**Hand-over note after the customer visit: long-range FPV quadcopter**

The customer patrols power lines and pipelines. Its crews fly by the picture from a nose camera, and they repair their own aircraft in the field. It wants 2,000 a year, losses included.

**What it must do**
- Fly on 13 inch propellers and carry 4 kg, battery and cargo together.
- Lift three times its loaded weight for 10 s, to climb out of trouble.
- Weigh no more than 2.0 kg without battery.
- Stay within 850 x 800 mm with the propellers turning, which is the crews' landing board.
- Stand no more than 100 mm high without battery and video antenna, to fit their transport trays.
- Give the pilot a view free of propellers for at least 20 degrees to either side of straight ahead. Camera tilt is set by hand, from level to at least 35 degrees up.

**How it is treated**
- Loaded landings at 0.5 m/s on hard ground.
- Sideways knocks of 50 N on a motor, from vehicle doors.
- Dry weather, dust, 0 to 40 °C.
- A crew must be able to change a propeller, a motor or an arm with hand tools and no soldering.

**What it must fit**
- Eight-cell packs, 29.6 V nominal and 33.6 V full, with XT90 plugs (90 A lasting, 180 A in bursts).
- Micro cameras 19 mm wide with M2 side screws.
- Control boards on a 30.5 mm square for M3; video transmitters on a 20 mm square for M2.
- Video antennas with SMA connectors.

**Price**
They aim for about €450 ex works without battery. Propellers break every week, so a set of four should cost under €10. An arm should be a cheap spare too, and one that doesn't need four different stock items.

Processes and suppliers are open.

# The design

**What the load and the plug allow**

1. *Thrust.* At the limits of the brief the aircraft weighs 2 + 4 = 6 kg, or 59 N. Three times that is 177 N, 44 N a rotor. One rotor may be asked for more while the aircraft steadies itself, so the frame is sized for 54 N at each motor.
2. *Current.* The plug sets the ceiling. I limit the pack to 175 A for 10 s and 90 A for longer, which is 44 A and 22.5 A a motor.

**Keeping four discs apart and out of the picture**

3. *Motor places.* The motor diagonal is 570 mm, with the motors 42 degrees from the cross axis: 424 mm across and 381 mm along. Front and rear discs clear each other by 381 - 330 = 51 mm. A square layout on the same diagonal brings the discs to about 18 degrees from straight ahead at the lens. At 42 degrees they stay about 23 degrees away.
   - Filling the landing board would allow a 700 mm diagonal, but the arms would be 65 mm longer and their root moment 26% higher.

**An arm that a crew can change**

4. *Separate flat arms.* A one-piece frame has fewer screws, but one broken arm scraps it. Tubes need clamps at both ends. A flat arm is routed from sheet, and one shape serves all four corners because two lie turned over. The price aim and the single spare decide this.
5. *Arm section.* It is 8 mm thick, 16 mm wide outboard and 22 mm at the root. The root and post screws lie almost side by side across it. If the section through both holes took the whole moment, it would see 54 x 245.5 / (15.6 x 8²/6) = 80 MPa. At 6 mm thick that rises 1.8 times and the bending 2.4 times.
6. *Root.* The arms are squeezed between a 3 mm main plate and a 3 mm clamp plate by three M3 screws each. The innermost screw sits in a fork, so an arm slides out once its other screws are gone and that one is slack.
7. *Ring of braces.* The root and fork screws are only 18 mm apart along the arm, a poor hold against a knock at the motor. Four 3 mm braces therefore tie the arms together 110 mm inboard of the motors. With the root taken as a pin, a 50 N knock puts 50 x 245.5 / 135.5 = 91 N across the arm there. A cross brace pulling alone carries 137 N, or 9 MPa where its windows leave 5.3 x 3 mm.
8. *Sheet.* The nine flat designs are routed from T700 carbon-epoxy sheet, with most plies lengthwise in the arms and braces. Phenolic laminate is cheaper and routs well, but it is too soft to fly: at about 7 GPa an arm tip would rise some 45 mm at full thrust. With 80 GPa along the arm, the tip rises about 4 mm. The parts list names the sheet and its plies, so that nobody buys and flies a soft one.

**Boards, camera and leads between two decks**

9. *Deck height.* Eight standoffs hold the top plate 35 mm above the main plate. The board screws end 26 mm up, and the 5 mm battery leads pass over the capacitors with their tops at 34 mm.
   - Two 20 mm hook-and-loop straps lie in the top plate's waist, whose shoulders keep them from sliding off. If the crew supplied its own, a poor one could drop the load on someone. Upside down at 3 g, 4 kg pulls 4 x 3 x 9.81 = 118 N, or 29 N on each of the four strap legs. At 500 mm long they reach round a load 90 mm wide and 110 mm high; they are fitted with their ends rolled up beside the plate, and closed over it for transport. Its edges must be sanded round there, because sharp carbon cuts straps; that isn't in the model yet.
10. *Landing.* Rubber feet 12 mm high leave 7 mm under the lowest screw heads. Legs over 30 mm would break the 100 mm height limit.
11. *Camera.* Two side plates hold it on M2 pivot screws with nylon friction washers. A third screw in an arc slot stops the tilt at 0 and 40 degrees.
12. *Tail.* A soft moulded mount on the rear standoffs carries the SMA socket and the radio antenna.

**Turning a coarse propeller without a gearbox**

13. *Motor.* A gearbox would add mass and wear. A direct outrunner of 380 rpm/V gives 60 / (2π x 380) = 0.025 N m an ampere: 1.1 N m at 44 A. The propeller needs about that at 9,000 rpm and lifts an estimated 50 N. The motor is rated at 0.8 N m lasting and 1.2 N m peak; a lasting 22.5 A from the pack becomes about 32 A in the motor at part throttle, or 0.8 N m.
14. *Thrust path.* Lift goes from the propeller nut down the shaft to an M3 screw and brass washer under the lower 696 bearing, then into the motor base. The screw sees 54 / 5 = 11 MPa from it. Undoing that screw frees the rotor.
15. *Propeller drive.* Clamping alone would depend on nylon that relaxes. Six ribs under the hub lie in grooves of the bell cap: 1.2 N m at 6.5 mm radius is 31 N a rib, or 9 MPa on 0.7 x 5 mm.
16. *Propeller.* It has three blades, moulded in PA6-GF30. Carbon propellers are stiffer but can't meet a €10 set.

**Current and heat**

17. *Boards.* The speed controller lies lowest, with a finned heat sink beneath it in the air stream and five 220 uF capacitors on a tongue aft. At 32 A a motor it should lose 28 W and rise 50 K, an estimate. The flight controller sits above on rubber grommets.
18. *Leads.* Three leads run along each arm under tape to an MR60 plug pair, good for 60 A in bursts against 48 A, so a motor changes without soldering. The plug's lasting rating still has to be checked against 32 A. The 12 V video lead has six pins and the 5 V leads four, so they can't be swapped.

**Making, at 2,000 aircraft a year**

- Plates, arms, braces, camera plates: routed carbon-epoxy sheet; no tooling to pay off.
- Standoffs, propeller washers, shafts, bell rings: turned. Shafts are also hardened and ground.
- Motor bases and bell caps: turned from 7075 bar, then milled.
- Propellers and tail mount: moulded; the numbers carry the moulds.
- Heat sink: sawn from extruded profile and milled.
- Boards: etched and reflowed.
- Bought: wound stators, magnets, bearings, fasteners, feet, plugs, camera, transmitter, receiver, antenna, straps.

**Assembly**

1. Press the nuts into the main plate and braces.
2. Hang the clamp plate on the four board screws, left a turn loose. Slide in each arm, fit its root screw, then tighten.
3. Fit braces, feet and standoffs.
4. Build the motors, balance the bells, and screw the motors on from below.
5. Fit transmitter, receiver, boards, tail mount and camera; join and tape the leads.
6. Stick the straps under the top plate's waist with double-sided tape, which holds them until they are closed round a load. Fit the plate with dry screws, so the standoffs stay put when it comes off.
7. Balance the propellers and fit them last.

To change an arm: cut the tape, unplug and move the motor, take out four brace screws, the root screw and the post screw (with pliers on its standoff, which would otherwise turn on its dry top screw), slacken the fork screw and slide the arm out. The top plate stays on. The new arm needs a foot glued under it.

**Check against the brief**

- 13 inch propellers: met, the 330 mm discs clear each other by 51 mm.
- 4 kg payload: to be tested. Thrust suffices on paper, and two straps come with the aircraft. One that slips could drop the load on someone, so they must first hold 4 kg while it is shaken upside down and on its side.
- Three times loaded weight: 4 x 50 = 200 N against 5.9 kg (58 N), 3.4 times; to be tested.
- Mass: 1.9 kg with 36 g of straps and about 70 g of leads, partly estimated; to be weighed.
- Footprint: met, 754 x 711 mm of 850 x 800.
- Height: met, 82 mm of 100 at the shaft tips.
- View: met, about 23 degrees each side for the 20 asked.
- Tilt: met, 0 to 40 degrees where 35 is the least.
- Landing at 0.5 m/s: the feet should give 4 to 5 of the 7 mm; to be tested.
- 50 N knock: to be tested. The brace sees about 9 MPa, but the arm roots still have to take the twist that the ring passes on, and their stress from it must be worked out first.
- Dry weather and dust: the motors are open for cooling and unsealed; dust to be tested. Heat at 40 °C and cold at 0 °C: to be tested.
- Field repair: met, hand tools and no soldering.
- Packs, camera, boards, transmitter, SMA: met, with an XT90 plug kept to 90 A lasting and 175 A for 10 s, 19 mm between the camera plates, hole squares of 30.5 and 20 mm, and an SMA jack.
- Price: not costed. The €450 aircraft, the €10 propeller set and the spare arm need quotes before release. One arm shape, routed sheet and moulded nylon propellers serve it; carbon-epoxy, dearer than phenolic, works against it.

Weak spots still open: a magnet air gap of only 0.26 mm, whose tolerances must be added up; no fuse ahead of the motor bridges; and antenna tips that lie under the rear discs and need support further out, or another place. A shorted bridge could start a fire, but a fuse worn by hard climbs could open in flight and stop all four rotors, so such aircraft usually fly without one. The customer has yet to be asked which risk it will bear. Blade-root fatigue is still to be tested.

design.py (build123d, millimetres) builds the pieces and their assembly, and ends with product, the parts list, where each made piece names the folder of its shop programs. Its other words: bodies: what moves as one, the first standing still; joins: how the copies of a body hold; joints: a tree, each at 0 in the pose drawn; holds_by: the pair that keeps a setting, or hand, or load; stops: copies that meet at the end of a range; cables: drawn only; order: each copy with the way it comes from, and how far; show: about six seconds of the product at work; carries: the load of its use; yearly: how many are made in a year; spec: the ratings, loads, sizes and flows of such a product; drives: what moves each axis; tools: tool points with their payload; balances: it walks, flies, swims or balances. Part 1 of 2:

FILE: design.py
"""Long-range FPV quadcopter for 13 inch propellers. The nose points to -y, the aircraft's left side to +x."""

import functools
import math

from build123d import *


# ---- Plates and heights
ARM_T, PLATE_T, TOP_T, LIP_T, BRACE_T, CHEEK_T = 8, 3, 2, 2.5, 3, 2.5
FOOT_D, FOOT_H = 15, 12  # 7 mm stay free under the lowest screw heads; a landing at 0.5 m/s with 4 kg aboard takes 4 to 5
STANDOFF_H, STANDOFF_D, STANDOFF_WAIST, STANDOFF_END, STANDOFF_TAPER = 35, 6, 5, 5, 2
STANDOFF_THREAD = 8
Z_ARM = FOOT_H
Z_DECK = Z_ARM + ARM_T
Z_CLAMP = Z_ARM - PLATE_T
Z_FLOOR = Z_DECK + PLATE_T
Z_TOP = Z_FLOOR + STANDOFF_H
M2_HOLE, M3_HOLE, M4_HOLE, PRESS_NUT_HOLE, PRESS_NUT_H = 2.2, 3.2, 4.2, 4.2, 1.5

# ---- Layout: places on the +x side, or in the +x +y quarter
DIAGONAL, MOTOR_BEARING = 570, 42
MOTOR_X, MOTOR_Y = DIAGONAL / 2 * math.cos(math.radians(MOTOR_BEARING)), DIAGONAL / 2 * math.sin(math.radians(MOTOR_BEARING))
ROOT_BOLT = (28, 28)
ARM_ANGLE = math.degrees(math.atan2(MOTOR_Y - ROOT_BOLT[1], MOTOR_X - ROOT_BOLT[0]))
NOSE_POST, MID_POST, TAIL_POST = (27.5, -87.5), (23.3, 37), (16.3, 99)
STACK_SQUARE, SMALL_SQUARE, REAR_BAY_Y = 30.5, 20, 62  # the 30.5 mm M3 and 20 mm M2 board patterns
STACK_BOLT = (STACK_SQUARE / 2, STACK_SQUARE / 2)
QUARTERS = [(-1, 1), (-1, -1), (1, 1), (1, -1)]  # rotors 1 to 4: rear right, front right, rear left, front left
BLADE_ANGLES = [88.5, 50.5, 2, 48]
SPIN = [1, -1, -1, 1]  # 1: anticlockwise from above

# ---- Arm: u runs outward from the motor's axis, v toward the nose or tail; corners are (u, v, radius)
ARM_HALF, ARM_ROOT_HALF, ARM_ROOT_U = 8, 14, -240
ROOT_GAP = 0.4  # the roots meet on the two middle planes, with room for the router's tolerance
ROOT_TIP_R = 1.2  # each root is a fork that slides in between the plates, onto its stack screw
MOTOR_SQUARE, PAD_BORE = 21, 12  # four M4 on 21 x 21, the 30 mm bolt circle of 42 and 43 mm stators
PAD_SIDE = [(-19, ARM_HALF, 5), (-13, 16, 7), (-6, 16, 6), (-2, 13.6, 3), (2.5, 13.6, 2), (4.5, 17, 3), (17.5, 13.5, 25)]
PAD_TIP = (31, 0, 3)
PAD_WINDOW = [(9.3, 0, 1.6), (12.3, -3.8, 1.6), (20.3, -1.7, 1.6), (20.3, 1.7, 1.6), (12.3, 3.8, 1.6)]
LUG_SIDE = [(-125, ARM_HALF, 2), (-118, 15.5, 2), (-102, 15.5, 2), (-95, ARM_HALF, 2)]
BRACE_BOLTS_U, BRACE_BOLT_V, LUG_U = (-114, -106), 11, -110
NUT_EDGE, EAR_FLAT, EAR_RAMP = 5, 3, 6  # an M3 press nut needs 4.8 from its centre to any edge, so each brace end has an ear on the arm's lug
BRACE_END_V = BRACE_BOLT_V - NUT_EDGE

# ---- Braces: (inner edge, outer edge, where the flare starts, its outer corner, window), as (along, across) from the centre
SIDE_BRACE = (130.3, 138, 58, (114, 145), [(82, 134.2, 1.3), (101, 134, 1.3), (103.5, 139.3, 1.3), (82, 137, 1.3)])
CROSS_BRACE = (120.3, 127, 66, (125, 134.8), [(76, 123, 1.3), (108, 123.6, 1.3), (114.5, 129.8, 1.3), (76, 125.8, 1.3)])

# ---- Body plates: half outlines from nose to tail, (x, y, radius)
NOSE_EDGE = [(13, -102, 4), (18, -104.5, 5), (28.5, -101.5, 10), (33.8, -88, 6), (28.5, -81, 3)]
WAIST_EDGE = [(28.5, -42, 4), (35, -27, 4), (31.5, -17, 4), (31.5, 17, 4), (35, 27, 4), (28.5, 43, 4)]
BAY_EDGE = [(28.5, 53, 2), (22.5, 59, 2), (22.5, 70, 2), (29.5, 76, 2), (29.5, 79, 2), (24, 83, 2)]
TAIL_EDGE = [(23.5, 104, 2), (11.5, 104, 2), (8, 99, 2)]
MAIN_WINDOWS = [
    [(0, -84, 1.6), (4.5, -79, 1.6), (4.5, -66, 1.6), (0, -61.5, 1.6)],
    [(0, -12, 1.6), (2.6, -9, 1.6), (2.6, 9, 1.6), (0, 12, 1.6)],
    [(0, 51.5, 1.6), (2.6, 54.5, 1.6), (2.6, 69.5, 1.6), (0, 72.5, 1.6)],
    [(0, 77, 1.6), (7, 80.5, 1.6), (5, 93.5, 1.6)]]
MAIN_BORES = [(-26.5, 11), (-49.5, 7)]  # (y, diameter)
TIE_HOLE, BAY_EAR_X = (4, -57.5), 25.5
CLAMP_EDGE = [(10, -38, 4), (16, -43, 3), (27.5, -43, 4), (34.5, -27, 4), (30, -12, 4), (30, 12, 4), (34.5, 27, 4), (27.5, 43, 4), (16, 43, 3), (10, 38, 4)]
FRONT_LIP_BACK, REAR_LIP_FRONT = [(16, -81, 3), (10, -93, 3)], [(10, 94.5, 3), (14, 92, 3), (23.7, 92, 2)]
TOP_WAIST = 24
TOP_EDGE = [(29, -98.5, 13), (32.3, -85, 3), (27, -79.5, 3), (27, -34, 2), (TOP_WAIST, -32, 2), (TOP_WAIST, 29, 2), (27.3, 31.5, 2), (27.5, 41, 3), (23.8, 49, 3),
            (20, 103.5, 1.5), (11.5, 103.5, 1.5), (10.8, 96.5, 2), (6, 92.5, 2)]
TOP_NOTCH_Y, TOP_NOTCH_R = -98.5, 9.5
TOP_WINDOWS = [[(0, -81, 1.6), (4.2, -76.5, 1.6), (4.2, -52, 1.6), (0, -47.5, 1.6)], [(0, 42, 1.6), (8, 49.5, 1.6), (5.6, 71, 1.6), (0, 76, 1.6)]]
TOP_BORE_Y, TOP_BORE_D, TOP_EYE_X, TOP_EYE = 85, 7.5, 6.7, (3, 2)
STRAP_W, STRAP_T, STRAP_ROLL_D, STRAP_YS = 20, 1.5, 20, (-20, 17)  # both lie between the shoulders of the top plate's waist
STRAP_BUCKLE = (3, 26, 12)

# ---- Camera and its plates: corners are (y, height over the main plate, radius)
CAMERA_W = 19  # the 19 mm micro camera bay
CAMERA_Y, CAMERA_H, CAMERA_TILT, TILT_RANGE = -100, 18, 15, 40
CAMERA_FRONT, CAMERA_BACK, LENS_D, LENS_L, LENS_CAP_D, LENS_CAP_L = 3, 9, 14, 14.5, 16, 4
CHEEK_X = (CAMERA_W + CHEEK_T) / 2
CHEEK_NIP = 0.04  # the camera plates are so much taller than the standoffs that the top plate clamps them
CHEEK_H = STANDOFF_H + CHEEK_NIP
CHEEK_EDGE = [(-69, 0, 0), (-69, 12, 5), (-88, 12, 2), (-89.5, 16, 2), (-81, 31, 3), (-81, CHEEK_H, 0), (-101.5, CHEEK_H, 1), (-110.5, 19, 3), (-110.5, 15, 3), (-105, 0, 1)]
TILT_SLOT_R, CAMERA_THREAD, NYLON_T = 5.5, 4.5, 0.3
TAB_Y, TAB_L, TAB_RELIEF = -87.5, 5.5, 1.6
TAB_PLAY = (0.1, 0.02)  # across the sheet, and along it, where a push fit keeps the camera's aim
REAR_TAB_Y = -75

# ---- Motor, heights over the arm
BELL_D, BELL_BOTTOM, BELL_JOINT, BELL_TOP = 49.5, 8, 29.5, 33.5
BELL_BORE, SPIGOT_BORE = 45.5, 43.5  # the ring's wall carries the magnets' flux
WEB_Z, SEAT_D, SEAT_FOOT_D, SEAT_Z, RIM_CHAMFER = 30.5, 19, 21.5, 36, 0.5
PRESS, RING_PRESS = 0.03, 0.08  # interference of the shaft in the cap, and of the cap in the ring
SPOKE_PAIRS, SPOKE_W, SPOKE_FROM, SPOKE_TO, SPOKE_SPREAD, WINDOW_FROM, WINDOW_R = 6, 1.6, 10.5, 23, 26, 11.3, 1.35
RIM_W, WINDOW_DEPTH = 2.6, BELL_TOP - WEB_Z + 0.2  # the windows run out just under the spokes
BASE_D, BASE_T, BASE_LEG, BASE_HUB, BASE_CORNER = 38, 6, 8, 11.5, 3.5
STATOR_D, STATOR_BORE, STATOR_Z, STATOR_H, TEETH, TOOTH_W, YOKE_D, SHOE_T, SLOT_MOUTH = 42, 18, 11, 15, 12, 4, 23, 1.4, 2.2
COIL_FROM, COIL_TO, COIL_THIN, COIL_THICK, LEAD_U = 12.3, 19.2, 1.2, 2.8, -14
POLES, MAGNET_T, MAGNET_ARC, GLUE = 14, 1.45, 21, 0.04
COMB_H, POCKET_ARC = 1.5, MAGNET_ARC + 0.3  # the cap's spigot ends in a comb, with one pocket for each magnet
MAGNET_TOP = STATOR_Z + STATOR_H
SPIGOT_END = MAGNET_TOP - COMB_H
SERRATIONS, GROOVE_DEPTH, RIB_H, RIB_SPAN = 6, 0.9, 0.7, (4, 9)  # 90 degree grooves in the seat drive ribs under the propeller's hub
BEARING_BORE, BEARING_D, BEARING_W, BEARING_SPLIT, BEARING_ZS, TUBE_BORE, SHOULDER_D = 6, 15, 5, 8.9, (3, 22.5), 13.4, 22  # 696ZZ
BEARING_SEAT = BEARING_D - 0.015  # N7: the outer rings carry the turning unbalance
JOURNAL_D, END_FLOAT = BEARING_BORE - 0.01, 0.1  # g5: the bell slides out once its screw is undone
SHAFT_END = BEARING_ZS[0] - END_FLOAT
TUBE_TOP = BEARING_ZS[1] + BEARING_W
SHAFT_D, SHAFT_TOP, SHAFT_TIP, CENTRE_HOLE = 6, 62, 0.8, 2.6  # M6 x 1 propeller shaft
COLLAR_D, CAP_BORE, PROP_PLAY, RELIEF_D, RELIEF_Z, RELIEF_L, RETAINER_T, RETAINER_THREAD = 8.4, 6.5, 0.04, 4.6, 47.8, 2, 0.8, 6.5
WASHER_D, WASHER_T, WASHER_BORE, WASHER_BEVEL = 22.5, 2, 6.2, (2.5, 0.8)
NUT_FLANGE = (13, 1)
LEAD_IN = 0.3

# ---- Propeller, 13 x 10 inch, 6 mm bore. Rows: radius, leading edge (ahead, up), trailing edge (ahead, up), thickness
PROP_R, BLADES, HUB_D, HUB_H, DRAFT = 165, 3, 20, 13, 1
HUB_CORES, HUB_CORE_D, HUB_CORE_R, HUB_FLOOR = 6, 3.2, 6.4, 2.5
BLADE = [(4, 6.5, 10.6, -6.5, 2.4, 4.2), (12, 8, 11.8, -8, 1.6, 4.2), (22, 10.6, 14.2, -10.4, 0.9, 3.9), (36, 12.4, 16, -12.2, 0.6, 3.5), (52, 12.6, 15.6, -12.4, 0.8, 3.1),
         (80, 11.8, 12.4, -11, 2.2, 2.6), (110, 10, 10, -8.4, 3.6, 2.1), (140, 7.4, 8.8, -5.6, 4.9, 1.6), (168, 4.8, 8, -3.6, 5.9, 1.2)]
BLADE_STEPS, CAMBER = 21, 0.04
NOSE_LAND, TAIL_LAND = 0.8, 0.7  # blunt edges that the melt fills
TIP_EDGE = [(158, 9, 0), (163.2, 3, 6), (PROP_R, -3.5, 1), (PROP_R - 1.5, -8, 0)]

# ---- Tail mount, y from the rear standoffs, heights over the main plate
SLEEVE_D, TAIL_CHEEK_T, TAIL_CHEEK_L, TAIL_CHEEK_X, TAIL_PARTING = 11, 4, 23, 18, 27
SLEEVE_BORE, CLIP_BORE = 5.7, 3.85  # under size, to grip the standoffs and the antenna
SHELF_FROM, SHELF_TO, SHELF_HALF, SHELF_T, SKIRT_H, SKIRT_T = 16, 36, 16.5, 3, 10, 2.5
SMA_Y, SMA_D, SMA_FLATS, SMA_BARREL = 25, 6.35, 8, 3.2  # SMA bulkhead, 1/4-36 thread
KEY_WALL, KEY_H = 2.2, 8  # a socket under the shelf holds the jack by its hexagon and its barrel
CLIP_XS, CLIP_T, CLIP_L, CLIP_BOTTOM, CLIP_THROAT = (9.8, 14.7), 3, 10, 2.5, 3.3
ANTENNA_Y, ANTENNA_H, ANTENNA_D, ANTENNA_BODY, ANTENNA_SPAN, ANTENNA_WIRE, ANTENNA_TIP_D, ANTENNA_TIP_L = 29, 6, 4, 46, 150, 1.4, 2.4, 17

# ---- Boards and what hangs on them
BOARD_T, BOARD_HOLE, GROMMET_D, GROMMET_LOW, GROMMET_HIGH = 1.6, 4, 6, 6.7, 1.7
STACK_SCREW_L = 40
GROMMET_H = GROMMET_LOW + BOARD_T + GROMMET_HIGH
Z_STACK = Z_FLOOR + PRESS_NUT_H
Z_ESC = Z_STACK + GROMMET_LOW
Z_FC = Z_ESC + GROMMET_H
ESC_W, ESC_L, ESC_Y, ESC_CORNER, FC_W, FC_CORNER = 58, 56, 4.5, 4, 40, 3
TONGUE_HALF, TONGUE_END = 19, 49.5  # the speed controller runs on between the standoffs, to carry its capacitors
PHASE_X, PHASE_PITCH, PHASE_HOLE = 26.6, 8, 1.6
PHASE_YS = [ESC_Y + (k - 2.5) * PHASE_PITCH for k in range(6)]
BATTERY_PAD, BATTERY_HOLE = (14, 31.2), 4.5
FET_X, FET = 21.6, (5, 6, 1)  # 5 x 6 power package
SINK_W, SINK_FROM, SINK_TO, SINK_RAIL, SINK_FLOOR, SINK_BASE, SINK_H = 48, -20, 26.5, 5, 2.5, 3.7, 7.3  # depths under the speed controller
FIN_T, FIN_PITCH, FINS, SINK_RIB, SINK_BORE, SINK_SCREWS, GAP_PAD_T = 1, 2.75, 8, 4, 7, [(0, -13), (0, 15)], 0.5
SPARE_PADS, SPARE_HOLE = [(1.7 - FC_W / 2, 2.6 * (k - 3.5)) for k in range(8)], 0.7  # for a satellite receiver, a compass and a buzzer
SH_DEPTH, SH_H, SH_MOUTH, SH_ENTRY, SH_GRIP, SH_INSET = 4.25, 2.9, 1.9, 3, 2, 0.8  # JST SH, 1 mm pitch
ESC_SOCKET, FC_SOCKET = (-4.5, ESC_Y - ESC_L / 2 + SH_INSET), (-4.5, SH_INSET - FC_W / 2)  # the middle of each mouth
CAMERA_SOCKET, VIDEO_SOCKET, RADIO_SOCKET = (6, SH_INSET - FC_W / 2), (-4.5, FC_W / 2 - SH_INSET), (5, FC_W / 2 - SH_INSET)
CAPACITOR_D, CAPACITOR_L, CAPACITOR_LEGS, CAPACITOR_HOLE, CAPACITOR_PITCH, CAPACITOR_ROWS = 10, 16, 5, 0.8, 10.6, [(2, 34.9), (3, 44.2)]  # (cans, y)
CAPACITORS = [((k - (count - 1) / 2) * CAPACITOR_PITCH, y) for count, y in CAPACITOR_ROWS for k in range(count)]
VTX_W, VTX_FEET, VTX_T, VTX_FINS = 27, 3, 4.5, 2.5
RECEIVER, RECEIVER_Y = (20, 12, 4.5), 88

# ---- Plugs and leads
PHASE_WIRE, BATTERY_WIRE, SIGNAL_WIRE, TAPE_T = 3.2, 5, 0.8, 0.3
SNUG = 0.02  # what a plug is wider than its socket
MR60_W, MR60_H, MR60_L, MR60_SHEATH, MR60_PITCH, MR60_CUP = 20, 8.5, 34, 9.5, 5.5, 12.5  # Amass MR60
GRIP_GROOVES, GRIP_PITCH, GRIP_GROOVE = 3, 1.8, (0.8, 15, 0.3)
MR60_PLACES = [(-187, 8, 9, -26), (-189, 2, 6.5, 0), (-187.5, 4.5, 7, -20), (-189, 6, 6, -4)]  # u, v, height over the arm and swing of each pair
XT90_W, XT90_H, XT90_L, XT90_COLLAR, XT90_PITCH, XT90_AT = 21, 10, 16, 3, 11, (10, 131, Z_FLOOR + 39.5)  # Amass XT90
REAR_BENDS = [(37.5, 36.5, -2, -0.1), (40.5, 32, 3.5, 0.7), (42.5, 23, -1, -0.1)]  # x, y, rise and slope of each rear lead where it has turned aft
WRAP_L, INNER_WRAP_U, OUTER_WRAPS_U = 16, -151, (-72, -34)
WRAP_RISE = (3.6, 0.4)  # how far the leads have left the arm at the inner wrap's two ends, on their way up to the plug


def from_arm(u, v):
    """A place on the +x +y arm as (x, y)."""
    c, s = math.cos(math.radians(ARM_ANGLE)), math.sin(math.radians(ARM_ANGLE))
    return MOTOR_X + u * c - v * s, MOTOR_Y + u * s + v * c


def to_arm(x, y):
    """A place in the +x +y quarter as (u, v)."""
    c, s = math.cos(math.radians(ARM_ANGLE)), math.sin(math.radians(ARM_ANGLE))
    return (x - MOTOR_X) * c + (y - MOTOR_Y) * s, (y - MOTOR_Y) * c - (x - MOTOR_X) * s


def arm_line(v, axis, at):
    """Where the line v of the +x +y arm crosses x = at (axis 0) or y = at (axis 1), as (x, y)."""
    a, b = from_arm(0, v), from_arm(1, v)
    return from_arm((at - a[axis]) / (b[axis] - a[axis]), v)


def arm_edge(u):
    """The arm's half width on the side that widens toward the root."""
    return ARM_HALF + (ARM_ROOT_HALF - ARM_HALF) * (u - LUG_SIDE[0][0]) / (ARM_ROOT_U - LUG_SIDE[0][0])


def pair(x, y):
    return [(x, y), (-x, y)]


def four(x, y):
    return [(sx * x, sy * y) for sx, sy in QUARTERS]


def both_sides(half):
    """A whole outline from its +x half."""
    return half + [(-x, y, r) for x, y, r in reversed(half) if x]


def rounded(corners):
    """A polygon whose corners (x, y, radius) are rounded."""
    if sum(a[0] * b[1] - b[0] * a[1] for a, b in zip(corners, corners[1:] + corners[:1])) < 0:
        corners = corners[::-1]
    points, bends = [Vector(x, y) for x, y, _ in corners], []
    for before, corner, after, (_, _, r) in zip(points[-1:] + points, points, points[1:] + points[:1], corners):
        back, on = (before - corner).normalized(), (after - corner).normalized()
        half = math.radians(back.get_angle(on)) / 2
        bends.append([corner + back * r / math.tan(half), corner + (back + on).normalized() * (r / math.sin(half) - r), corner + on * r / math.tan(half)] if r else [corner])
    edges = []
    for bend, following in zip(bends, bends[1:] + bends[:1]):
        edges += [Edge.make_three_point_arc(*bend)] if len(bend) > 1 else []
        edges.append(Edge.make_line(bend[-1], following[0]))
    return Face(Wire(edges))


def tab_slots(ys):
    """Slots for the camera plates' tabs, with a relief in each corner."""
    wide, long = CHEEK_T + TAB_PLAY[0], TAB_L + TAB_PLAY[1]
    with BuildSketch() as slots:
        with Locations([p for y in ys for p in pair(CHEEK_X, y)]):
            Rectangle(wide, long)
            with GridLocations(wide - TAB_RELIEF / 2, long - TAB_RELIEF / 2, 2, 2):
                Circle(TAB_RELIEF / 2)
    return slots.sketch


def turned(profile):
    """The half section (radius, z) of a round piece."""
    with BuildSketch(Plane.XZ) as section:
        Polygon(*profile, align=None)
    return section.sketch


UP = (Align.CENTER, Align.CENTER, Align.MIN)
DOWN = (Align.CENTER, Align.CENTER, Align.MAX)
POSTS = pair(*NOSE_POST) + four(*MID_POST) + pair(*TAIL_POST)


# ======== Frame

def make_arm():
    """One shape serves all four arms: two of them lie turned over."""
    flip = lambda side: [(u, -v, r) for u, v, r in side]
    (u, v), r = to_arm(*STACK_BOLT), M3_HOLE / 2
    on_plane = lambda across, axis, radius: (*to_arm(*arm_line(across, axis, ROOT_GAP / 2)), radius)
    root = [on_plane(ARM_ROOT_HALF, 0, 1), on_plane(v + r, 0, ROOT_TIP_R), (u, v + r, 0), (u, v - r, 0), on_plane(v - r, 1, ROOT_TIP_R), on_plane(-ARM_HALF, 1, 1)]
    side = LUG_SIDE + PAD_SIDE
    with BuildPart() as arm:
        extrude(rounded(root + flip(side) + [PAD_TIP] + side[::-1] + [(ARM_ROOT_U, ARM_ROOT_HALF, 0)]), ARM_T)
        extrude(rounded(PAD_WINDOW), ARM_T, mode=Mode.SUBTRACT)
        Hole(PAD_BORE / 2)
        with GridLocations(MOTOR_SQUARE, MOTOR_SQUARE, 2, 2):
            Hole(M4_HOLE / 2)
        with Locations([(u, side * BRACE_BOLT_V) for u in BRACE_BOLTS_U for side in (1, -1)] + [to_arm(*p) for p in (ROOT_BOLT, MID_POST, STACK_BOLT)]):
            Hole(M3_HOLE / 2)
    return arm.part


def brace(inner, outer, flare, corner, window, side):
    """A brace along x. side: -1 joins a front arm to a rear one, 1 joins left to right."""
    lay = (lambda p: p) if side > 0 else (lambda p: p[::-1])
    bolts = [lay(from_arm(u, side * BRACE_BOLT_V)) for u in BRACE_BOLTS_U]
    ear, ear_edge = bolts[0][0] - EAR_FLAT, bolts[0][1] - NUT_EDGE
    inside, tip = (lay(arm_line(side * BRACE_END_V, int(side > 0), at)) for at in (ear_edge, corner[1] - 1))
    half = [(a, b - inner, r) for a, b, r in ((ear - EAR_RAMP, inner, 6), (ear, ear_edge, 6), (*inside, 3), (*tip, 2), (*corner, 4), (flare, outer, 20))]
    with BuildPart() as strip:
        extrude(rounded(both_sides(half)), BRACE_T)
        for end in (1, -1):
            extrude(rounded([(end * a, b - inner, r) for a, b, r in window]), BRACE_T, mode=Mode.SUBTRACT)
        with Locations([p for a, b in bolts for p in pair(a, b - inner)]):
            Hole(PRESS_NUT_HOLE / 2)
    return strip.part


def make_side_brace():
    return brace(*SIDE_BRACE, -1)


def make_cross_brace():
    return brace(*CROSS_BRACE, 1)


def make_main_plate():
    with BuildPart() as plate:
        extrude(rounded(both_sides(NOSE_EDGE + WAIST_EDGE + BAY_EDGE + TAIL_EDGE)), PLATE_T)
        for window in MAIN_WINDOWS:
            extrude(rounded(both_sides(window)), PLATE_T, mode=Mode.SUBTRACT)
        extrude(tab_slots([TAB_Y, REAR_TAB_Y]), PLATE_T, mode=Mode.SUBTRACT)
        for y, d in MAIN_BORES:
            with Locations((0, y)):
                Hole(d / 2)
        with Locations(four(*ROOT_BOLT) + four(*STACK_BOLT)):
            Hole(PRESS_NUT_HOLE / 2)
        with Locations(POSTS + [(x, REAR_BAY_Y + y) for x, y in four(*STACK_BOLT) + four(BAY_EAR_X, STACK_BOLT[1])]):
            Hole(M3_HOLE / 2)
        with Locations(pair(*TIE_HOLE) + [(x, bay + y) for bay in (0, REAR_BAY_Y) for x, y in four(SMALL_SQUARE / 2, SMALL_SQUARE / 2)]):
            Hole(M2_HOLE / 2)
    return plate.part


def make_clamp_plate():
    with BuildPart() as plate:
        extrude(rounded(both_sides(CLAMP_EDGE)), PLATE_T)
        with Locations(four(*ROOT_BOLT) + four(*MID_POST) + four(*STACK_BOLT)):
            Hole(M3_HOLE / 2)
    return plate.part


def make_top_plate():
    with BuildPart() as plate:
        extrude(rounded(both_sides(TOP_EDGE)), TOP_T)
        for window in TOP_WINDOWS:
            extrude(rounded(both_sides(window)), TOP_T, mode=Mode.SUBTRACT)
        extrude(tab_slots([TAB_Y]), TOP_T, mode=Mode.SUBTRACT)
        with BuildSketch():
            with Locations(pair(TOP_EYE_X, TOP_BORE_Y)):
                SlotOverall(*TOP_EYE, rotation=90)
        extrude(amount=TOP_T, mode=Mode.SUBTRACT)
        for places, d in (([(0, TOP_NOTCH_Y)], 2 * TOP_NOTCH_R), ([(0, TOP_BORE_Y)], TOP_BORE_D), (POSTS, M3_HOLE)):
            with Locations(places):
                Hole(d / 2)
    return plate.part


def lip(half, post):
    """A doubler under one end of the main plate."""
    with BuildPart() as plate:
        extrude(rounded(both_sides([(x, y - post[1], r) for x, y, r in half])), LIP_T)
        with Locations(pair(post[0], 0)):
            Hole(M3_HOLE / 2)
    return plate.part


def make_front_lip():
    return lip(NOSE_EDGE + FRONT_LIP_BACK, NOSE_POST)


def make_rear_lip():
    return lip(REAR_LIP_FRONT + TAIL_EDGE, TAIL_POST)


def make_camera_plate():
    """Drawn flat: x runs aft from the camera's pivot, y up from the main plate."""
    tabs = [(TAB_Y, CHEEK_H, TOP_T - CHEEK_NIP), (TAB_Y, 0, -PLATE_T), (REAR_TAB_Y, 0, -PLATE_T)]
    with BuildPart() as plate:
        extrude(rounded([(y - CAMERA_Y, h, r) for y, h, r in CHEEK_EDGE]), CHEEK_T)
        for y, root, length in tabs:
            with Locations((y - CAMERA_Y, root + length / 2)):
                Box(TAB_L, abs(length), CHEEK_T, align=UP)
            with Locations((y - CAMERA_Y, root + math.copysign(TAB_RELIEF / 4, length))), GridLocations(TAB_L + TAB_RELIEF / 2, 1, 2, 1):
                Hole(TAB_RELIEF / 2)
        with Locations((0, CAMERA_H)):
            Hole(M2_HOLE / 2)
        play = math.degrees((M2_HOLE - 2) / 2 / TILT_SLOT_R)
        with BuildSketch():
            for upright in (90, 270):
                SlotArc(Edge.make_circle(TILT_SLOT_R, Plane((0, CAMERA_H, 0)), upright - TILT_RANGE + play, upright - play), M2_HOLE)
        extrude(amount=CHEEK_T, mode=Mode.SUBTRACT)
    return plate.part


def make_standoff():
    r, waist, c = STANDOFF_D / 2, STANDOFF_WAIST / 2, LEAD_IN
    end = [(0, 0), (r - c, 0), (r, c), (r, STANDOFF_END), (waist, STANDOFF_END + STANDOFF_TAPER)]
    with BuildPart() as post:
        revolve(turned(end + [(x, STANDOFF_H - z) for x, z in reversed(end)]), Axis.Z)
        with Locations(Pos(0, 0, STANDOFF_H), Rot(180, 0, 0)):
            CounterSinkHole(3 / 2, 3 / 2 + 0.2, STANDOFF_THREAD, 90)
            Hole(2.5 / 2, STANDOFF_THREAD + 1.5)
    return post.part


def make_tail_mount():
    """Sleeves on the rear standoffs, two cheeks, a shelf that keys the SMA socket and four clips for the antenna."""
    slope = math.tan(math.radians(DRAFT))  # moulded, so its walls have draft
    with BuildPart() as mount:
        for depth in (STANDOFF_H - TAIL_PARTING, -TAIL_PARTING):
            way, lean = (0, 0, math.copysign(1, depth)), abs(depth) * slope
            with BuildSketch(Plane.XY.offset(TAIL_PARTING)) as cheeks:
                with Locations(pair(TAIL_CHEEK_X, TAIL_CHEEK_L / 2)):
                    RectangleRounded(TAIL_CHEEK_T, TAIL_CHEEK_L, 1.2)
            extrude(cheeks.sketch, abs(depth), dir=way, taper=DRAFT)
            with Locations([Plane((x, 0, TAIL_PARTING), z_dir=way) for x, _ in pair(*TAIL_POST)]):
                Cone(SLEEVE_D / 2, SLEEVE_D / 2 - lean, abs(depth), align=UP)
        with BuildSketch(Plane.XY.offset(TAIL_PARTING)):
            with Locations((0, (SHELF_FROM + SHELF_TO) / 2)):
                RectangleRounded(2 * SHELF_HALF, SHELF_TO - SHELF_FROM, 2)
        extrude(amount=SKIRT_H, dir=(0, 0, -1), taper=DRAFT)
        with BuildSketch(Plane.XY.offset(TAIL_PARTING - SKIRT_H)):
            with Locations((0, (SHELF_FROM + SHELF_TO) / 2 - SKIRT_T - 1)):
                RectangleRounded(2 * (SHELF_HALF - SKIRT_T), SHELF_TO - SHELF_FROM + 2, 1)
        extrude(amount=SKIRT_H - SHELF_T, taper=DRAFT, mode=Mode.SUBTRACT)
        under_shelf, reach = Plane.XY.offset(TAIL_PARTING - SHELF_T), SMA_Y - SHELF_FROM
        with BuildSketch(under_shelf):
            with Locations((0, SMA_Y)):
                RegularPolygon(SMA_FLATS / 2 + KEY_WALL, 6, major_radius=False)
                Rectangle(SMA_BARREL + 2 * KEY_WALL, reach - 0.5, align=(Align.CENTER, Align.MAX))
        extrude(amount=KEY_H, dir=(0, 0, -1), taper=DRAFT)
        with BuildSketch(under_shelf):
            with Locations((0, SMA_Y)):
                RegularPolygon(SMA_FLATS / 2, 6, major_radius=False)
                Rectangle(SMA_BARREL, reach, align=(Align.CENTER, Align.MAX))
        extrude(amount=KEY_H, dir=(0, 0, -1), taper=-DRAFT / 2, mode=Mode.SUBTRACT)
        with BuildSketch(under_shelf):
            with Locations([p for x in CLIP_XS for p in pair(x, ANTENNA_Y)]):
                Rectangle(CLIP_T, CLIP_L)
        extrude(amount=TAIL_PARTING - SHELF_T - CLIP_BOTTOM, dir=(0, 0, -1), taper=DRAFT)
        with BuildSketch(Plane.YZ):
            with Locations((ANTENNA_Y, ANTENNA_H)):
                Circle(CLIP_BORE / 2)
                Polygon((0, 0), (-CLIP_THROAT / 2, 0), (-CLIP_THROAT / 2, -1.3), (-CLIP_THROAT, -2 * ANTENNA_D), (CLIP_THROAT, -2 * ANTENNA_D), (CLIP_THROAT / 2, -1.3), (CLIP_THROAT / 2, 0), align=None)
        extrude(amount=CLIP_XS[-1] + CLIP_T / 2, both=True, mode=Mode.SUBTRACT)
        for depth in (STANDOFF_H - TAIL_PARTING, -TAIL_PARTING):
            with Locations([Plane((x, 0, TAIL_PARTING), z_dir=(0, 0, math.copysign(1, depth))) for x, _ in pair(*TAIL_POST)]):
                Cone(SLEEVE_BORE / 2, SLEEVE_BORE / 2 + abs(depth) * slope / 2, abs(depth), align=UP, mode=Mode.SUBTRACT)
        with Locations((0, SMA_Y, TAIL_PARTING)):
            Hole(SMA_D / 2 + 0.1, SHELF_T)
    return mount.part


# ======== Motor: every piece stands on the motor's axis, z = 0 on the arm

def make_motor_base():
    r, tube, seat, c = BASE_D / 2, (STATOR_BORE - GLUE) / 2, BEARING_SEAT / 2, LEAD_IN
    low = BEARING_ZS[0] + BEARING_W
    edge = BASE_HUB - BASE_LEG / math.sqrt(2)
    with BuildPart() as base:
        revolve(turned([(seat + c, 0), (r - c, 0), (r, c), (r, BASE_T - 1), (r - 1, BASE_T), (SHOULDER_D / 2, BASE_T), (SHOULDER_D / 2, STATOR_Z), (tube, STATOR_Z),
                        (tube, TUBE_TOP - c), (tube - c, TUBE_TOP), (seat + c, TUBE_TOP), (seat, TUBE_TOP - c), (seat, BEARING_ZS[1]), (TUBE_BORE / 2, BEARING_ZS[1]),
                        (TUBE_BORE / 2, low), (seat, low), (seat, c)]), Axis.Z)
        scallop = rounded([(BASE_HUB, -edge, BASE_CORNER), (BASE_HUB + r, -edge - r, 0), (BASE_HUB + r, edge + r, 0), (BASE_HUB, edge, BASE_CORNER)])
        for k in range(4):
            extrude(scallop.rotate(Axis.Z, 90 * k), BASE_T, mode=Mode.SUBTRACT)
        with Locations(Rot(180, 0, 0)), GridLocations(MOTOR_SQUARE, MOTOR_SQUARE, 2, 2):
            CounterSinkHole(4 / 2, 4 / 2 + c, BASE_T, 90)
    return base.part


def make_stator_core():
    with BuildPart() as core:
        with BuildSketch(Plane.XY.offset(STATOR_Z)):
            Circle(STATOR_D / 2)
            Circle(STATOR_D / 2 - SHOE_T, mode=Mode.SUBTRACT)
            with PolarLocations(STATOR_D / 2, TEETH, 180 / TEETH):
                Rectangle(4 * SHOE_T, SLOT_MOUTH, mode=Mode.SUBTRACT)
            with PolarLocations(STATOR_D / 4, TEETH):
                Rectangle(STATOR_D / 2 - SHOE_T, TOOTH_W)
            Circle(YOKE_D / 2)
            Circle(STATOR_BORE / 2, mode=Mode.SUBTRACT)
        extrude(amount=STATOR_H)
        with Locations(Pos(0, 0, STATOR_Z) * Rot(180, 0, 0)):
            CounterSinkHole(STATOR_BORE / 2, STATOR_BORE / 2 + LEAD_IN, 1, 90)
    return core.part


def make_winding():
    """Twelve coils, their links, and the three leads that leave between two legs of the base."""
    with BuildPart() as coil:
        for r, build in ((COIL_FROM, COIL_THIN), (COIL_TO, COIL_THICK)):
            with BuildSketch(Plane.YZ.offset(r)):
                with Locations((0, STATOR_Z + STATOR_H / 2)):
                    RectangleRounded(TOOTH_W + 2 * build, STATOR_H + 2 * build + 1, build + 1)
        loft()
        with Locations((0, 0, STATOR_Z)):
            Box(2 * STATOR_D, TOOTH_W, STATOR_H, align=UP, mode=Mode.SUBTRACT)
    with BuildPart() as winding:
        with PolarLocations(0, TEETH):
            add(coil.part)
        with Locations((0, 0, STATOR_Z - 2.6)):
            Torus(abs(LEAD_U), 1.3)
        with Locations([(LEAD_U, k * (PHASE_WIRE + 0.1), 0.2) for k in (-1, 0, 1)]):
            Cylinder(PHASE_WIRE / 2 - 0.1, STATOR_Z - 2.6, align=UP)
    return winding.part


def serrations(start, end, height):
    """The grooves of the propeller's seat, or the ribs that lie in them: from radius start to end, under z = 0."""
    tip = GROOVE_DEPTH - height
    with BuildPart() as vee:
        with BuildSketch(Plane.YZ.offset(start)):
            Polygon((-GROOVE_DEPTH, 0), *([(-tip, -height), (tip, -height)] if tip else [(0, -height)]), (GROOVE_DEPTH, 0), align=None)
        extrude(amount=end - start)
    with BuildPart() as star:
        with PolarLocations(0, SERRATIONS):
            add(vee.part)
    return star.part


def make_bell_cap():
    r, spigot, bore, c, low = BELL_D / 2, (BELL_BORE + RING_PRESS) / 2, CAP_BORE / 2, LEAD_IN, SPIGOT_END
    with BuildPart() as pocket:
        revolve(turned([(STATOR_D / 2, low), (r, low), (r, MAGNET_TOP), (STATOR_D / 2, MAGNET_TOP)]), Axis.Z, POCKET_ARC)
    with BuildPart() as cap:
        revolve(turned([(bore + c, WEB_Z), (SPIGOT_BORE / 2, WEB_Z), (SPIGOT_BORE / 2, low), (spigot - c, low), (spigot, low + 2 * c), (spigot, BELL_JOINT), (r, BELL_JOINT),
                        (r, BELL_TOP - RIM_CHAMFER), (r - RIM_CHAMFER, BELL_TOP), (SEAT_FOOT_D / 2, BELL_TOP), (SEAT_D / 2, SEAT_Z), (bore, SEAT_Z), (bore, WEB_Z + c)]), Axis.Z)
        with BuildSketch(Plane.XY.offset(BELL_TOP - WINDOW_DEPTH)):
            Circle(r - RIM_W)
            Circle(WINDOW_FROM, mode=Mode.SUBTRACT)
            with PolarLocations(0, SPOKE_PAIRS):
                for side in (1, -1):
                    end = Vector(SPOKE_TO, 0).rotate(Axis.Z, side * SPOKE_SPREAD)
                    SlotCenterPoint((end + (SPOKE_FROM, 0)) / 2, end, SPOKE_W, mode=Mode.SUBTRACT)
            offset(amount=-WINDOW_R)
            offset(amount=WINDOW_R)
        extrude(amount=WINDOW_DEPTH, mode=Mode.SUBTRACT)
        with PolarLocations(0, POLES, -POCKET_ARC / 2):
            add(pocket.part, mode=Mode.SUBTRACT)
        with Locations((0, 0, SEAT_Z)):
            add(serrations(bore - 1, SEAT_FOOT_D / 2, GROOVE_DEPTH), mode=Mode.SUBTRACT)
    return cap.part


def make_bell_ring():
    r, bore, c = BELL_D / 2, BELL_BORE / 2, LEAD_IN
    with BuildPart() as ring:
        revolve(turned([(bore, BELL_BOTTOM), (r - c, BELL_BOTTOM), (r, BELL_BOTTOM + c), (r, BELL_JOINT), (bore + c, BELL_JOINT), (bore, BELL_JOINT - c)]), Axis.Z)
    return ring.part


def make_magnet():
    r = BELL_BORE / 2 - GLUE
    with BuildPart() as magnet:
        revolve(turned([(r - MAGNET_T, STATOR_Z), (r, STATOR_Z), (r, MAGNET_TOP), (r - MAGNET_T, MAGNET_TOP)]), Axis.Z, MAGNET_ARC)
    return magnet.part


def make_shaft():
    r, journal, seat, prop, c, low = SHAFT_D / 2, JOURNAL_D / 2, (CAP_BORE + PRESS) / 2, (SHAFT_D - PROP_PLAY) / 2, LEAD_IN, SHAFT_END
    with BuildPart() as shaft:
        revolve(turned([(0, low), (journal - c, low), (journal, low + c), (journal, TUBE_TOP), (COLLAR_D / 2, TUBE_TOP), (COLLAR_D / 2, WEB_Z), (seat, WEB_Z), (seat, SEAT_Z - 1), (prop, SEAT_Z - 0.2),
                        (prop, RELIEF_Z), (RELIEF_D / 2, RELIEF_Z), (RELIEF_D / 2, RELIEF_Z + RELIEF_L), (r, RELIEF_Z + RELIEF_L), (r, SHAFT_TOP - SHAFT_TIP), (r - SHAFT_TIP, SHAFT_TOP),
                        (CENTRE_HOLE / 2, SHAFT_TOP), (0, SHAFT_TOP - CENTRE_HOLE / 2 / math.tan(math.radians(30)))]), Axis.Z)
        with Locations(Pos(0, 0, low) * Rot(180, 0, 0)):
            CounterSinkHole(3 / 2, 3 / 2 + 0.2, RETAINER_THREAD, 90)
            Hole(2.5 / 2, RETAINER_THREAD + 1.5)
    return shaft.part


def make_propeller_washer():
    r, bore = WASHER_D / 2, WASHER_BORE / 2
    with BuildPart() as washer:
        revolve(turned([(bore, 0), (r, 0), (r, WASHER_T - WASHER_BEVEL[1]), (r - WASHER_BEVEL[0], WASHER_T), (bore + LEAD_IN, WASHER_T), (bore, WASHER_T - LEAD_IN)]), Axis.Z)
    return washer.part


# ======== Propeller

def blade_row(r):
    """The blade's row at any radius, on a smooth curve through the listed ones."""
    k = min(max(sum(row[0] <= r for row in BLADE) - 1, 0), len(BLADE) - 2)
    before, a, b, after = BLADE[max(k - 1, 0)], BLADE[k], BLADE[k + 1], BLADE[min(k + 2, len(BLADE) - 1)]
    h = b[0] - a[0]
    t = (r - a[0]) / h
    return [(1 + 2 * t) * (1 - t) ** 2 * a[i] + t * (1 - t) ** 2 * h * (b[i] - before[i]) / (b[0] - before[0]) + t * t * (3 - 2 * t) * b[i]
            + t * t * (t - 1) * h * (after[i] - a[i]) / (after[0] - a[0]) for i in range(1, 6)]


def aerofoil(r, hand, side):
    """Points from the leading to the trailing edge on the back (side 1), the mean line (0) or the face (-1) of the blade along +x."""
    nose_y, nose_z, tail_y, tail_z, thick = blade_row(r)
    chord, points = math.hypot(nose_y - tail_y, nose_z - tail_z), []
    steep = chord / (nose_y - tail_y)
    for s in (0, 0.03, 0.1, 0.2, 0.35, 0.5, 0.65, 0.8, 0.9, 1):
        land = NOSE_LAND + (TAIL_LAND - NOSE_LAND) * s
        depth = land + (thick * steep - land) * 2.6 * math.sqrt(s) * (1 - s)
        points.append((r, hand * (nose_y + (tail_y - nose_y) * s), nose_z + (tail_z - nose_z) * s + 4 * CAMBER * chord * s * (1 - s) + side * depth / 2))
    return points


BLADE_RADII = [BLADE[0][0] + (BLADE[-1][0] - BLADE[0][0]) * k / (BLADE_STEPS - 1) for k in range(BLADE_STEPS)]


def blade_section(r, hand):
    back, face = aerofoil(r, hand, 1), aerofoil(r, hand, -1)
    steps = list(range(len(back)))
    return Face(Wire([Edge.make_spline([Vector(p) for p in back], parameters=steps), Edge.make_line(back[-1], face[-1]),
                      Edge.make_spline([Vector(p) for p in face[::-1]], parameters=steps), Edge.make_line(face[0], back[0])]))


def hub_cores():
    """The pockets that keep the hub's walls thin."""
    depth = HUB_H - HUB_FLOOR
    with BuildPart() as cores:
        with Locations((0, 0, HUB_FLOOR)), PolarLocations(HUB_CORE_R, HUB_CORES, 180 / HUB_CORES):
            Cone(HUB_CORE_D / 2 - depth * math.tan(math.radians(DRAFT)), HUB_CORE_D / 2, depth, align=UP)
    return cores.part


@functools.cache
def propeller(hand):
    """hand: 1 turns anticlockwise from above, -1 is its mirror image."""
    r, lean = HUB_D / 2, HUB_H / 2 * math.tan(math.radians(DRAFT))
    beyond = TIP_EDGE + [(PROP_R + 10, TIP_EDGE[-1][1], 0), (PROP_R + 10, TIP_EDGE[0][1], 0)]
    with BuildPart() as blade:
        loft([blade_section(radius, hand) for radius in BLADE_RADII])
        extrude(rounded([(x, hand * y, corner) for x, y, corner in beyond]), HUB_H, mode=Mode.SUBTRACT)
    with BuildPart() as prop:
        revolve(turned([(0, 0), (r - lean, 0), (r, HUB_H / 2), (r - lean, HUB_H), (0, HUB_H)]), Axis.Z)
        with PolarLocations(0, BLADES):
            add(blade.part)
        add(hub_cores(), mode=Mode.SUBTRACT)
        add(serrations(*RIB_SPAN, RIB_H))
        with Locations(Rot(180, 0, 0)):
            CounterSinkHole(SHAFT_D / 2, SHAFT_D / 2 + 0.5, HUB_H, 90)
    return prop.part


def make_propeller_ccw():
    return propeller(1)


def make_propeller_cw():
    return propeller(-1)


# ======== Boards

def capacitor_legs(x, y):
    """Plus lies aft."""
    return [(x, y + side * CAPACITOR_LEGS / 2) for side in (1, -1)]


def make_speed_controller():
    front, rear = ESC_Y - ESC_L / 2, ESC_Y + ESC_L / 2
    with BuildPart() as board:
        extrude(rounded(both_sides([(ESC_W / 2, front, ESC_CORNER), (ESC_W / 2, rear, ESC_CORNER), (TONGUE_HALF, rear, 2), (TONGUE_HALF, TONGUE_END, ESC_CORNER)])), BOARD_T)
        for places, d in ((four(*STACK_BOLT), BOARD_HOLE), (pair(*BATTERY_PAD), BATTERY_HOLE), ([p for at in CAPACITORS for p in capacitor_legs(*at)], CAPACITOR_HOLE), (SINK_SCREWS, M2_HOLE),
                          ([p for y in PHASE_YS for p in pair(PHASE_X, y)], PHASE_HOLE)):
            with Locations(places):
                Hole(d / 2)
    return board.part


def make_flight_controller():
    with BuildPart() as board:
        with BuildSketch():
            RectangleRounded(FC_W, FC_W, FC_CORNER)
        extrude(amount=BOARD_T)
        for places, d in ((four(*STACK_BOLT), BOARD_HOLE), (SPARE_PADS, SPARE_HOLE)):
            with Locations(places):
                Hole(d / 2)
    return board.part


def sink_section():
    """The extruded profile as (x, z), under z = 0: two rails for the MOSFETs, a floor that clears the small parts, fins, and a rib for the screws."""
    edge, rail = SINK_W / 2, FET[2] + GAP_PAD_T
    half = [(edge - SINK_RAIL - 0.5, -SINK_FLOOR), (edge - SINK_RAIL, -rail), (edge, -rail)]
    for k in range(FINS):
        x = edge - k * FIN_PITCH
        half += [(x, -SINK_BASE)] * (k > 0) + [(x, -SINK_H), (x - FIN_T, -SINK_H), (x - FIN_T, -SINK_BASE)]
    half += [(SINK_RIB / 2, -SINK_BASE), (SINK_RIB / 2, -SINK_H)]
    return half + [(-x, z) for x, z in reversed(half)]


def make_heat_sink():
    """It hangs under the speed controller with its fins along the line of flight."""
    with BuildPart() as sink:
        with BuildSketch(Plane.XZ.offset(-SINK_TO)):
            Polygon(*sink_section()[::-1], align=None)
        extrude(amount=SINK_TO - SINK_FROM)
        for places, d in ((four(*STACK_BOLT), SINK_BORE), (SINK_SCREWS, 2)):
            with Locations(places):
                Hole(d / 2)
    return sink.part


# ======== Bought parts

def button_screw(d, length):
    """ISO 7380."""
    r, h, key, c = 0.95 * d, 0.55 * d, {3: 2, 4: 2.5}[d], 0.12 * d
    with BuildPart() as screw:
        with BuildSketch(Plane.XZ):
            with BuildLine():
                Polyline((0.39 * d, h), (0, h), (0, -length), (d / 2 - c, -length), (d / 2, c - length), (d / 2, 0), (r, 0), (r, 0.15 * h))
                RadiusArc((r, 0.15 * h), (0.39 * d, h), -1.1 * d)
            make_face()
        revolve(axis=Axis.Z)
        with BuildSketch(Plane.XY.offset(h)):
            RegularPolygon(key / 2, 6, major_radius=False)
        extrude(amount=-0.65 * h, mode=Mode.SUBTRACT)
    return screw.part


def cap_screw(d, length):
    """ISO 4762, in the size M2."""
    head, key, c = 1.9 * d, 0.75 * d, 0.12 * d
    with BuildPart() as screw:
        revolve(turned([(0, -length), (d / 2 - c, -length), (d / 2, c - length), (d / 2, 0), (head / 2, 0), (head / 2, 0.9 * d), (head / 2 - 0.1 * d, d), (0, d)]), Axis.Z)
        with BuildSketch(Plane.XY.offset(d)):
            RegularPolygon(key / 2, 6, major_radius=False)
        extrude(amount=-0.55 * d, mode=Mode.SUBTRACT)
    return screw.part


def nut(d, flats, hexagon, height):
    """A hexagon nut; what stands above the hexagon is the crown with the nylon ring."""
    with BuildPart() as piece:
        with BuildSketch():
            RegularPolygon(flats / 2, 6, major_radius=False)
        extrude(amount=height)
        crown = [(0.47 * flats, hexagon), (0.47 * flats, height - 0.07 * flats), (0.4 * flats, height)] if height > hexagon else []
        revolve(turned([(d / 2, 0), (flats / 2, 0), (0.6 * flats, 0.07 * flats), (0.6 * flats, hexagon - 0.07 * flats), (flats / 2, hexagon), *crown, (d / 2, height)]), Axis.Z, mode=Mode.INTERSECT)
    return piece.part


def make_propeller_nut():
    r, t = NUT_FLANGE[0] / 2, NUT_FLANGE[1]
    with BuildPart() as piece:
        add(nut(SHAFT_D, 10, 5.6, 7.5))
        revolve(turned([(SHAFT_D / 2, 0), (r, 0), (r, t), (4.5, 2 * t), (SHAFT_D / 2, 2 * t)]), Axis.Z)
    return piece.part


def ring(bore, outside, height, broken):
    """A washer or a bearing's ring. broken: the diameter whose edges are chamfered."""
    with BuildPart() as piece:
        Cylinder(outside / 2, height, align=UP)
        Hole(bore / 2)
        chamfer(piece.edges().filter_by(GeomType.CIRCLE).filter_by(lambda edge: abs(edge.radius - broken / 2) < 0.01), 0.2)
    return piece.part


def make_friction_washer():
    with BuildPart() as washer:
        Cylinder(2.5, NYLON_T, align=UP)
        Hole(M2_HOLE / 2)
    return washer.part

def make_press_nut():
    with BuildPart() as piece:
        revolve(turned([(1.5, -0.9), (PRESS_NUT_HOLE / 2, -0.9), (PRESS_NUT_HOLE / 2, 0), (3.15, 0), (3.15, PRESS_NUT_H - 0.2), (2.95, PRESS_NUT_H), (1.5, PRESS_NUT_H)]), Axis.Z)
    return piece.part


def make_foot():
    with BuildPart() as foot:
        Cone(0.42 * FOOT_D, FOOT_D / 2, FOOT_H, align=DOWN)
    return foot.part


def make_grommet():
    r, neck, top = GROMMET_D / 2, BOARD_HOLE / 2, GROMMET_LOW + BOARD_T
    with BuildPart() as grommet:
        revolve(turned([(1.55, 0), (r, 0), (r, GROMMET_LOW), (neck, GROMMET_LOW), (neck, top), (r, top), (r, GROMMET_H - 0.5), (r - 0.5, GROMMET_H), (1.55, GROMMET_H)]), Axis.Z)
    return grommet.part


def sh_mouth(pins):
    """The keyed mouth of a JST SH socket, in the plane y = 0."""
    with BuildSketch(Plane.XZ) as mouth:
        Rectangle(pins + 1, SH_MOUTH)
        with Locations((0, -SH_MOUTH / 4)):
            Rectangle(pins + 1.6, SH_MOUTH / 4)
    return mouth.sketch


def sh_socket(pins):
    """The mouth looks to -y."""
    with BuildPart() as socket:
        Box(pins + 2.2, SH_DEPTH, SH_H, align=(Align.CENTER, Align.MIN, Align.CENTER))
        extrude(sh_mouth(pins), SH_ENTRY, dir=(0, 1, 0), mode=Mode.SUBTRACT)
    return socket.part


def sh_plug(pins):
    with BuildPart() as plug:
        Box(pins + 2.6, SH_GRIP, SH_H - 0.3, align=(Align.CENTER, Align.MAX, Align.CENTER))
        extrude(sh_mouth(pins + SNUG), SH_ENTRY, dir=(0, 1, 0))
    return plug.part


def make_camera():
    """The pivot is the x axis; the lens looks to -y."""
    with BuildPart() as camera:
        with BuildSketch(Plane.XZ.offset(-CAMERA_BACK)):
            RectangleRounded(CAMERA_W, CAMERA_W, 1.5)
        extrude(amount=CAMERA_FRONT + CAMERA_BACK)
        chamfer(camera.edges().group_by(Axis.Y)[0], 1)
        with Locations(Plane.XZ):
            Cylinder(LENS_D / 2 + 0.8, CAMERA_FRONT + 3, align=UP)
            Cylinder(LENS_D / 2 - 1, LENS_L, align=UP)
            with Locations((0, 0, LENS_L)):
                Cylinder(LENS_D / 2, 4, align=DOWN)
            with Locations([(0, 0, LENS_L - back) for back in (4.6, 6.4)]):  # the focusing and the lock ring
                Cylinder(LENS_D / 2, 1.2, align=DOWN)
        with BuildSketch(Plane.XZ.offset(2 - CAMERA_BACK)):  # the seam of the back cover
            Rectangle(CAMERA_W + 1, CAMERA_W + 1)
            RectangleRounded(CAMERA_W - 0.8, CAMERA_W - 0.8, 1.1, mode=Mode.SUBTRACT)
        extrude(amount=0.5, mode=Mode.SUBTRACT)
        with Locations([Plane((side * CAMERA_W / 2, 0, z), z_dir=(side, 0, 0)) for side in (1, -1) for z in (0, -TILT_SLOT_R)]):
            Hole(1, CAMERA_THREAD)  # two M2 brass inserts a side
        extrude(Pos(0, CAMERA_BACK, 0) * sh_mouth(4), SH_ENTRY, dir=(0, -1, 0), mode=Mode.SUBTRACT)
    return camera.part


def make_lens_cap():
    with BuildPart() as cap:
        r, bore = LENS_CAP_D / 2, 0.975 * LENS_D / 2
        revolve(turned([(0, 0), (bore, 0), (bore, 1 - LENS_CAP_L), (r, 1 - LENS_CAP_L), (r, 0.5), (r - 0.5, 1), (0, 1)]), Axis.Z)
    return cap.part


def make_video_transmitter():
    """On four tapped feet, with a finned heat sink, a socket toward the nose and the pigtail's jack toward the tail."""
    with BuildPart() as vtx:
        with BuildSketch(Plane.XY.offset(VTX_FEET)):
            RectangleRounded(VTX_W, VTX_W, 2.5)
        extrude(amount=VTX_T)
        with Locations((0, 4, VTX_FEET + VTX_T)), GridLocations(3, 1, 8, 1):
            Box(1.2, VTX_W - 11, VTX_FINS, align=UP)
        with Locations(Plane((0, VTX_W / 2, VTX_FEET + VTX_T / 2), z_dir=(0, 1, 0))):
            Cylinder(1.8, 4, align=UP)
        with GridLocations(SMALL_SQUARE, SMALL_SQUARE, 2, 2):
            Cylinder(2, VTX_FEET, align=UP)
            Cylinder(1, VTX_FEET + 3, align=UP, mode=Mode.SUBTRACT)
        extrude(VTX_PORT * sh_mouth(6), SH_ENTRY, dir=(0, 0, -1), mode=Mode.SUBTRACT)
    return vtx.part


def make_receiver():
    with BuildPart() as receiver:
        Box(*RECEIVER, align=UP)
        fillet(receiver.edges().filter_by(Axis.X), 1)
        extrude(RECEIVER_PORT * sh_mouth(4), SH_ENTRY, dir=(0, 0, -1), mode=Mode.SUBTRACT)
    return receiver.part


def make_antenna():
    with BuildPart() as antenna:
        with Locations(Plane.YZ):
            Cylinder(ANTENNA_D / 2, ANTENNA_BODY)
            Cylinder(ANTENNA_WIRE / 2, ANTENNA_SPAN - ANTENNA_TIP_L)
            with Locations([(0, 0, side * (ANTENNA_SPAN - ANTENNA_TIP_L) / 2) for side in (1, -1)]):
                Cylinder(ANTENNA_TIP_D / 2, ANTENNA_TIP_L)
        with Locations(Plane.XZ):
            Cylinder(ANTENNA_D / 2 - 0.5, 2 * ANTENNA_D, align=UP)
    return antenna.part


def make_sma_socket():
    """Right-angle bulkhead jack; z = 0 is the face of its flange."""
    with BuildPart() as jack:
        with BuildSketch():
            RegularPolygon(SMA_FLATS / 2, 6, major_radius=False)
        extrude(amount=-2)
        Box(6, 6, 9, align=DOWN)
        Cylinder(SMA_D / 2, 11, align=UP)
        with Locations(Plane((0, 0, -6), z_dir=(0, -1, 0))):
            Cylinder(SMA_BARREL / 2, 10, align=UP)
        with Locations((0, 0, 11)):
            CounterBoreHole(0.6, 2.3, 2, 5)
    return jack.part


def make_capacitor():
    """It stands on z = 0, with its legs through the board."""
    with BuildPart() as can:
        Cylinder(CAPACITOR_D / 2, CAPACITOR_L, align=UP)
        fillet(can.edges().filter_by(GeomType.CIRCLE), 0.6)
        with Locations(capacitor_legs(0, 0)):
            Cylinder(0.35, BOARD_T + 0.8, align=DOWN)
    return can.part


def make_mosfet():
    with BuildPart() as chip:
        Box(*FET, align=DOWN)
    return chip.part


def make_gap_pad():
    with BuildPart() as pad:
        Box(SINK_RAIL, SINK_TO - SINK_FROM, GAP_PAD_T, align=DOWN)
    return pad.part


def mr60_section(x, less=0):
    with BuildSketch(Plane.YZ.offset(x)) as section:
        RectangleRounded(MR60_W - 2 * less, MR60_H - 2 * less, 3 - less)
        with Locations((MR60_W / 2 - less, MR60_H / 2 - less)):
            Rectangle(3, 3, align=Align.MAX)
    return section.sketch


MR60_BODY = MR60_L / 2 - MR60_SHEATH
MR60_JOINT, MR60_NOSE = -3, 7


def make_motor_plug():
    """The MR60 half with the pins, along x."""
    with BuildPart() as plug:
        extrude(mr60_section(MR60_JOINT, 0.2), MR60_BODY - MR60_JOINT)
        extrude(mr60_section(MR60_BODY - 2.5), 2.5)
        extrude(mr60_section(MR60_BODY, 1), 3)
        extrude(mr60_section(MR60_JOINT, 1.2), MR60_NOSE, mode=Mode.SUBTRACT)
        with Locations(Plane.YZ.offset(MR60_JOINT + 1)), GridLocations(MR60_PITCH, 1, 3, 1):
            Cylinder(1.75, MR60_CUP - MR60_JOINT - 1, align=UP)
    return plug.part


def make_board_plug():
    """The MR60 half with the sockets."""
    with BuildPart() as plug:
        extrude(mr60_section(-MR60_BODY, 0.2), MR60_BODY + MR60_JOINT)
        extrude(mr60_section(-MR60_BODY), 2.5)
        extrude(mr60_section(-MR60_BODY - 3, 1), 3)
        extrude(mr60_section(MR60_JOINT, 1.2 - SNUG / 2), MR60_NOSE)
        with Locations(Plane.YZ.offset(-MR60_CUP)), GridLocations(MR60_PITCH, 1, 3, 1):
            Cylinder(1.75, MR60_SHEATH / 2, align=UP)
        with Locations(Plane.YZ.offset(MR60_JOINT)), GridLocations(MR60_PITCH, 1, 3, 1):
            Cylinder(1.75, MR60_NOSE, align=UP, mode=Mode.SUBTRACT)
    return plug.part


def make_plug_sheath():
    with BuildPart() as sheath:
        with BuildSketch(Plane.YZ.offset(MR60_BODY)):
            RectangleRounded(MR60_W, MR60_H, 2)
        extrude(amount=MR60_SHEATH)
        chamfer(sheath.edges().group_by(Axis.X)[-1], 0.6)
        with Locations([(MR60_L / 2 - (k + 1) * GRIP_PITCH, 0, side * (MR60_H - GRIP_GROOVE[2]) / 2) for k in range(GRIP_GROOVES) for side in (1, -1)]):
            Box(*GRIP_GROOVE, mode=Mode.SUBTRACT)
        with BuildSketch(Plane.YZ.offset(MR60_BODY)):
            Rectangle(MR60_W - 2 - SNUG, MR60_H - 2 - SNUG)
        extrude(amount=MR60_SHEATH - 1.5, mode=Mode.SUBTRACT)
        with Locations(Plane.YZ), GridLocations(MR60_PITCH, 1, 3, 1):
            Hole(PHASE_WIRE / 2 + 0.5)
    return sheath.part


def make_battery_plug():
    """XT90 with pins; the leads enter at y = 0."""
    w, h = XT90_W / 2, XT90_H / 2
    keyed = lambda less: Plane.XZ * rounded([(w - less, less - h, 0.8), (w - less, h - less, 0.8), (3 - w, h - less, 1), (less - w, h - 3, 1), (less - w, 3 - h, 1), (3 - w, less - h, 1)])
    with BuildPart() as plug:
        extrude(keyed(0.6), XT90_COLLAR, dir=(0, 1, 0))
        extrude(Pos(0, XT90_COLLAR, 0) * keyed(0), XT90_L - XT90_COLLAR, dir=(0, 1, 0))
        extrude(Pos(0, 6, 0) * keyed(1), XT90_L, dir=(0, 1, 0), mode=Mode.SUBTRACT)
        with Locations([(1, y, side * h) for y in (5.5, 11) for side in (1, -1)]):
            Box(XT90_W - 7, 2.5, 0.8, mode=Mode.SUBTRACT)
        with Locations(Plane((0, 0, 0), x_dir=(1, 0, 0), z_dir=(0, 1, 0))), GridLocations(XT90_PITCH, 1, 2, 1):
            Cylinder(2.25, XT90_L - 1.5, align=UP)
            Cylinder(BATTERY_WIRE / 2 + 0.8, 1.5, align=UP, mode=Mode.SUBTRACT)
    return plug.part
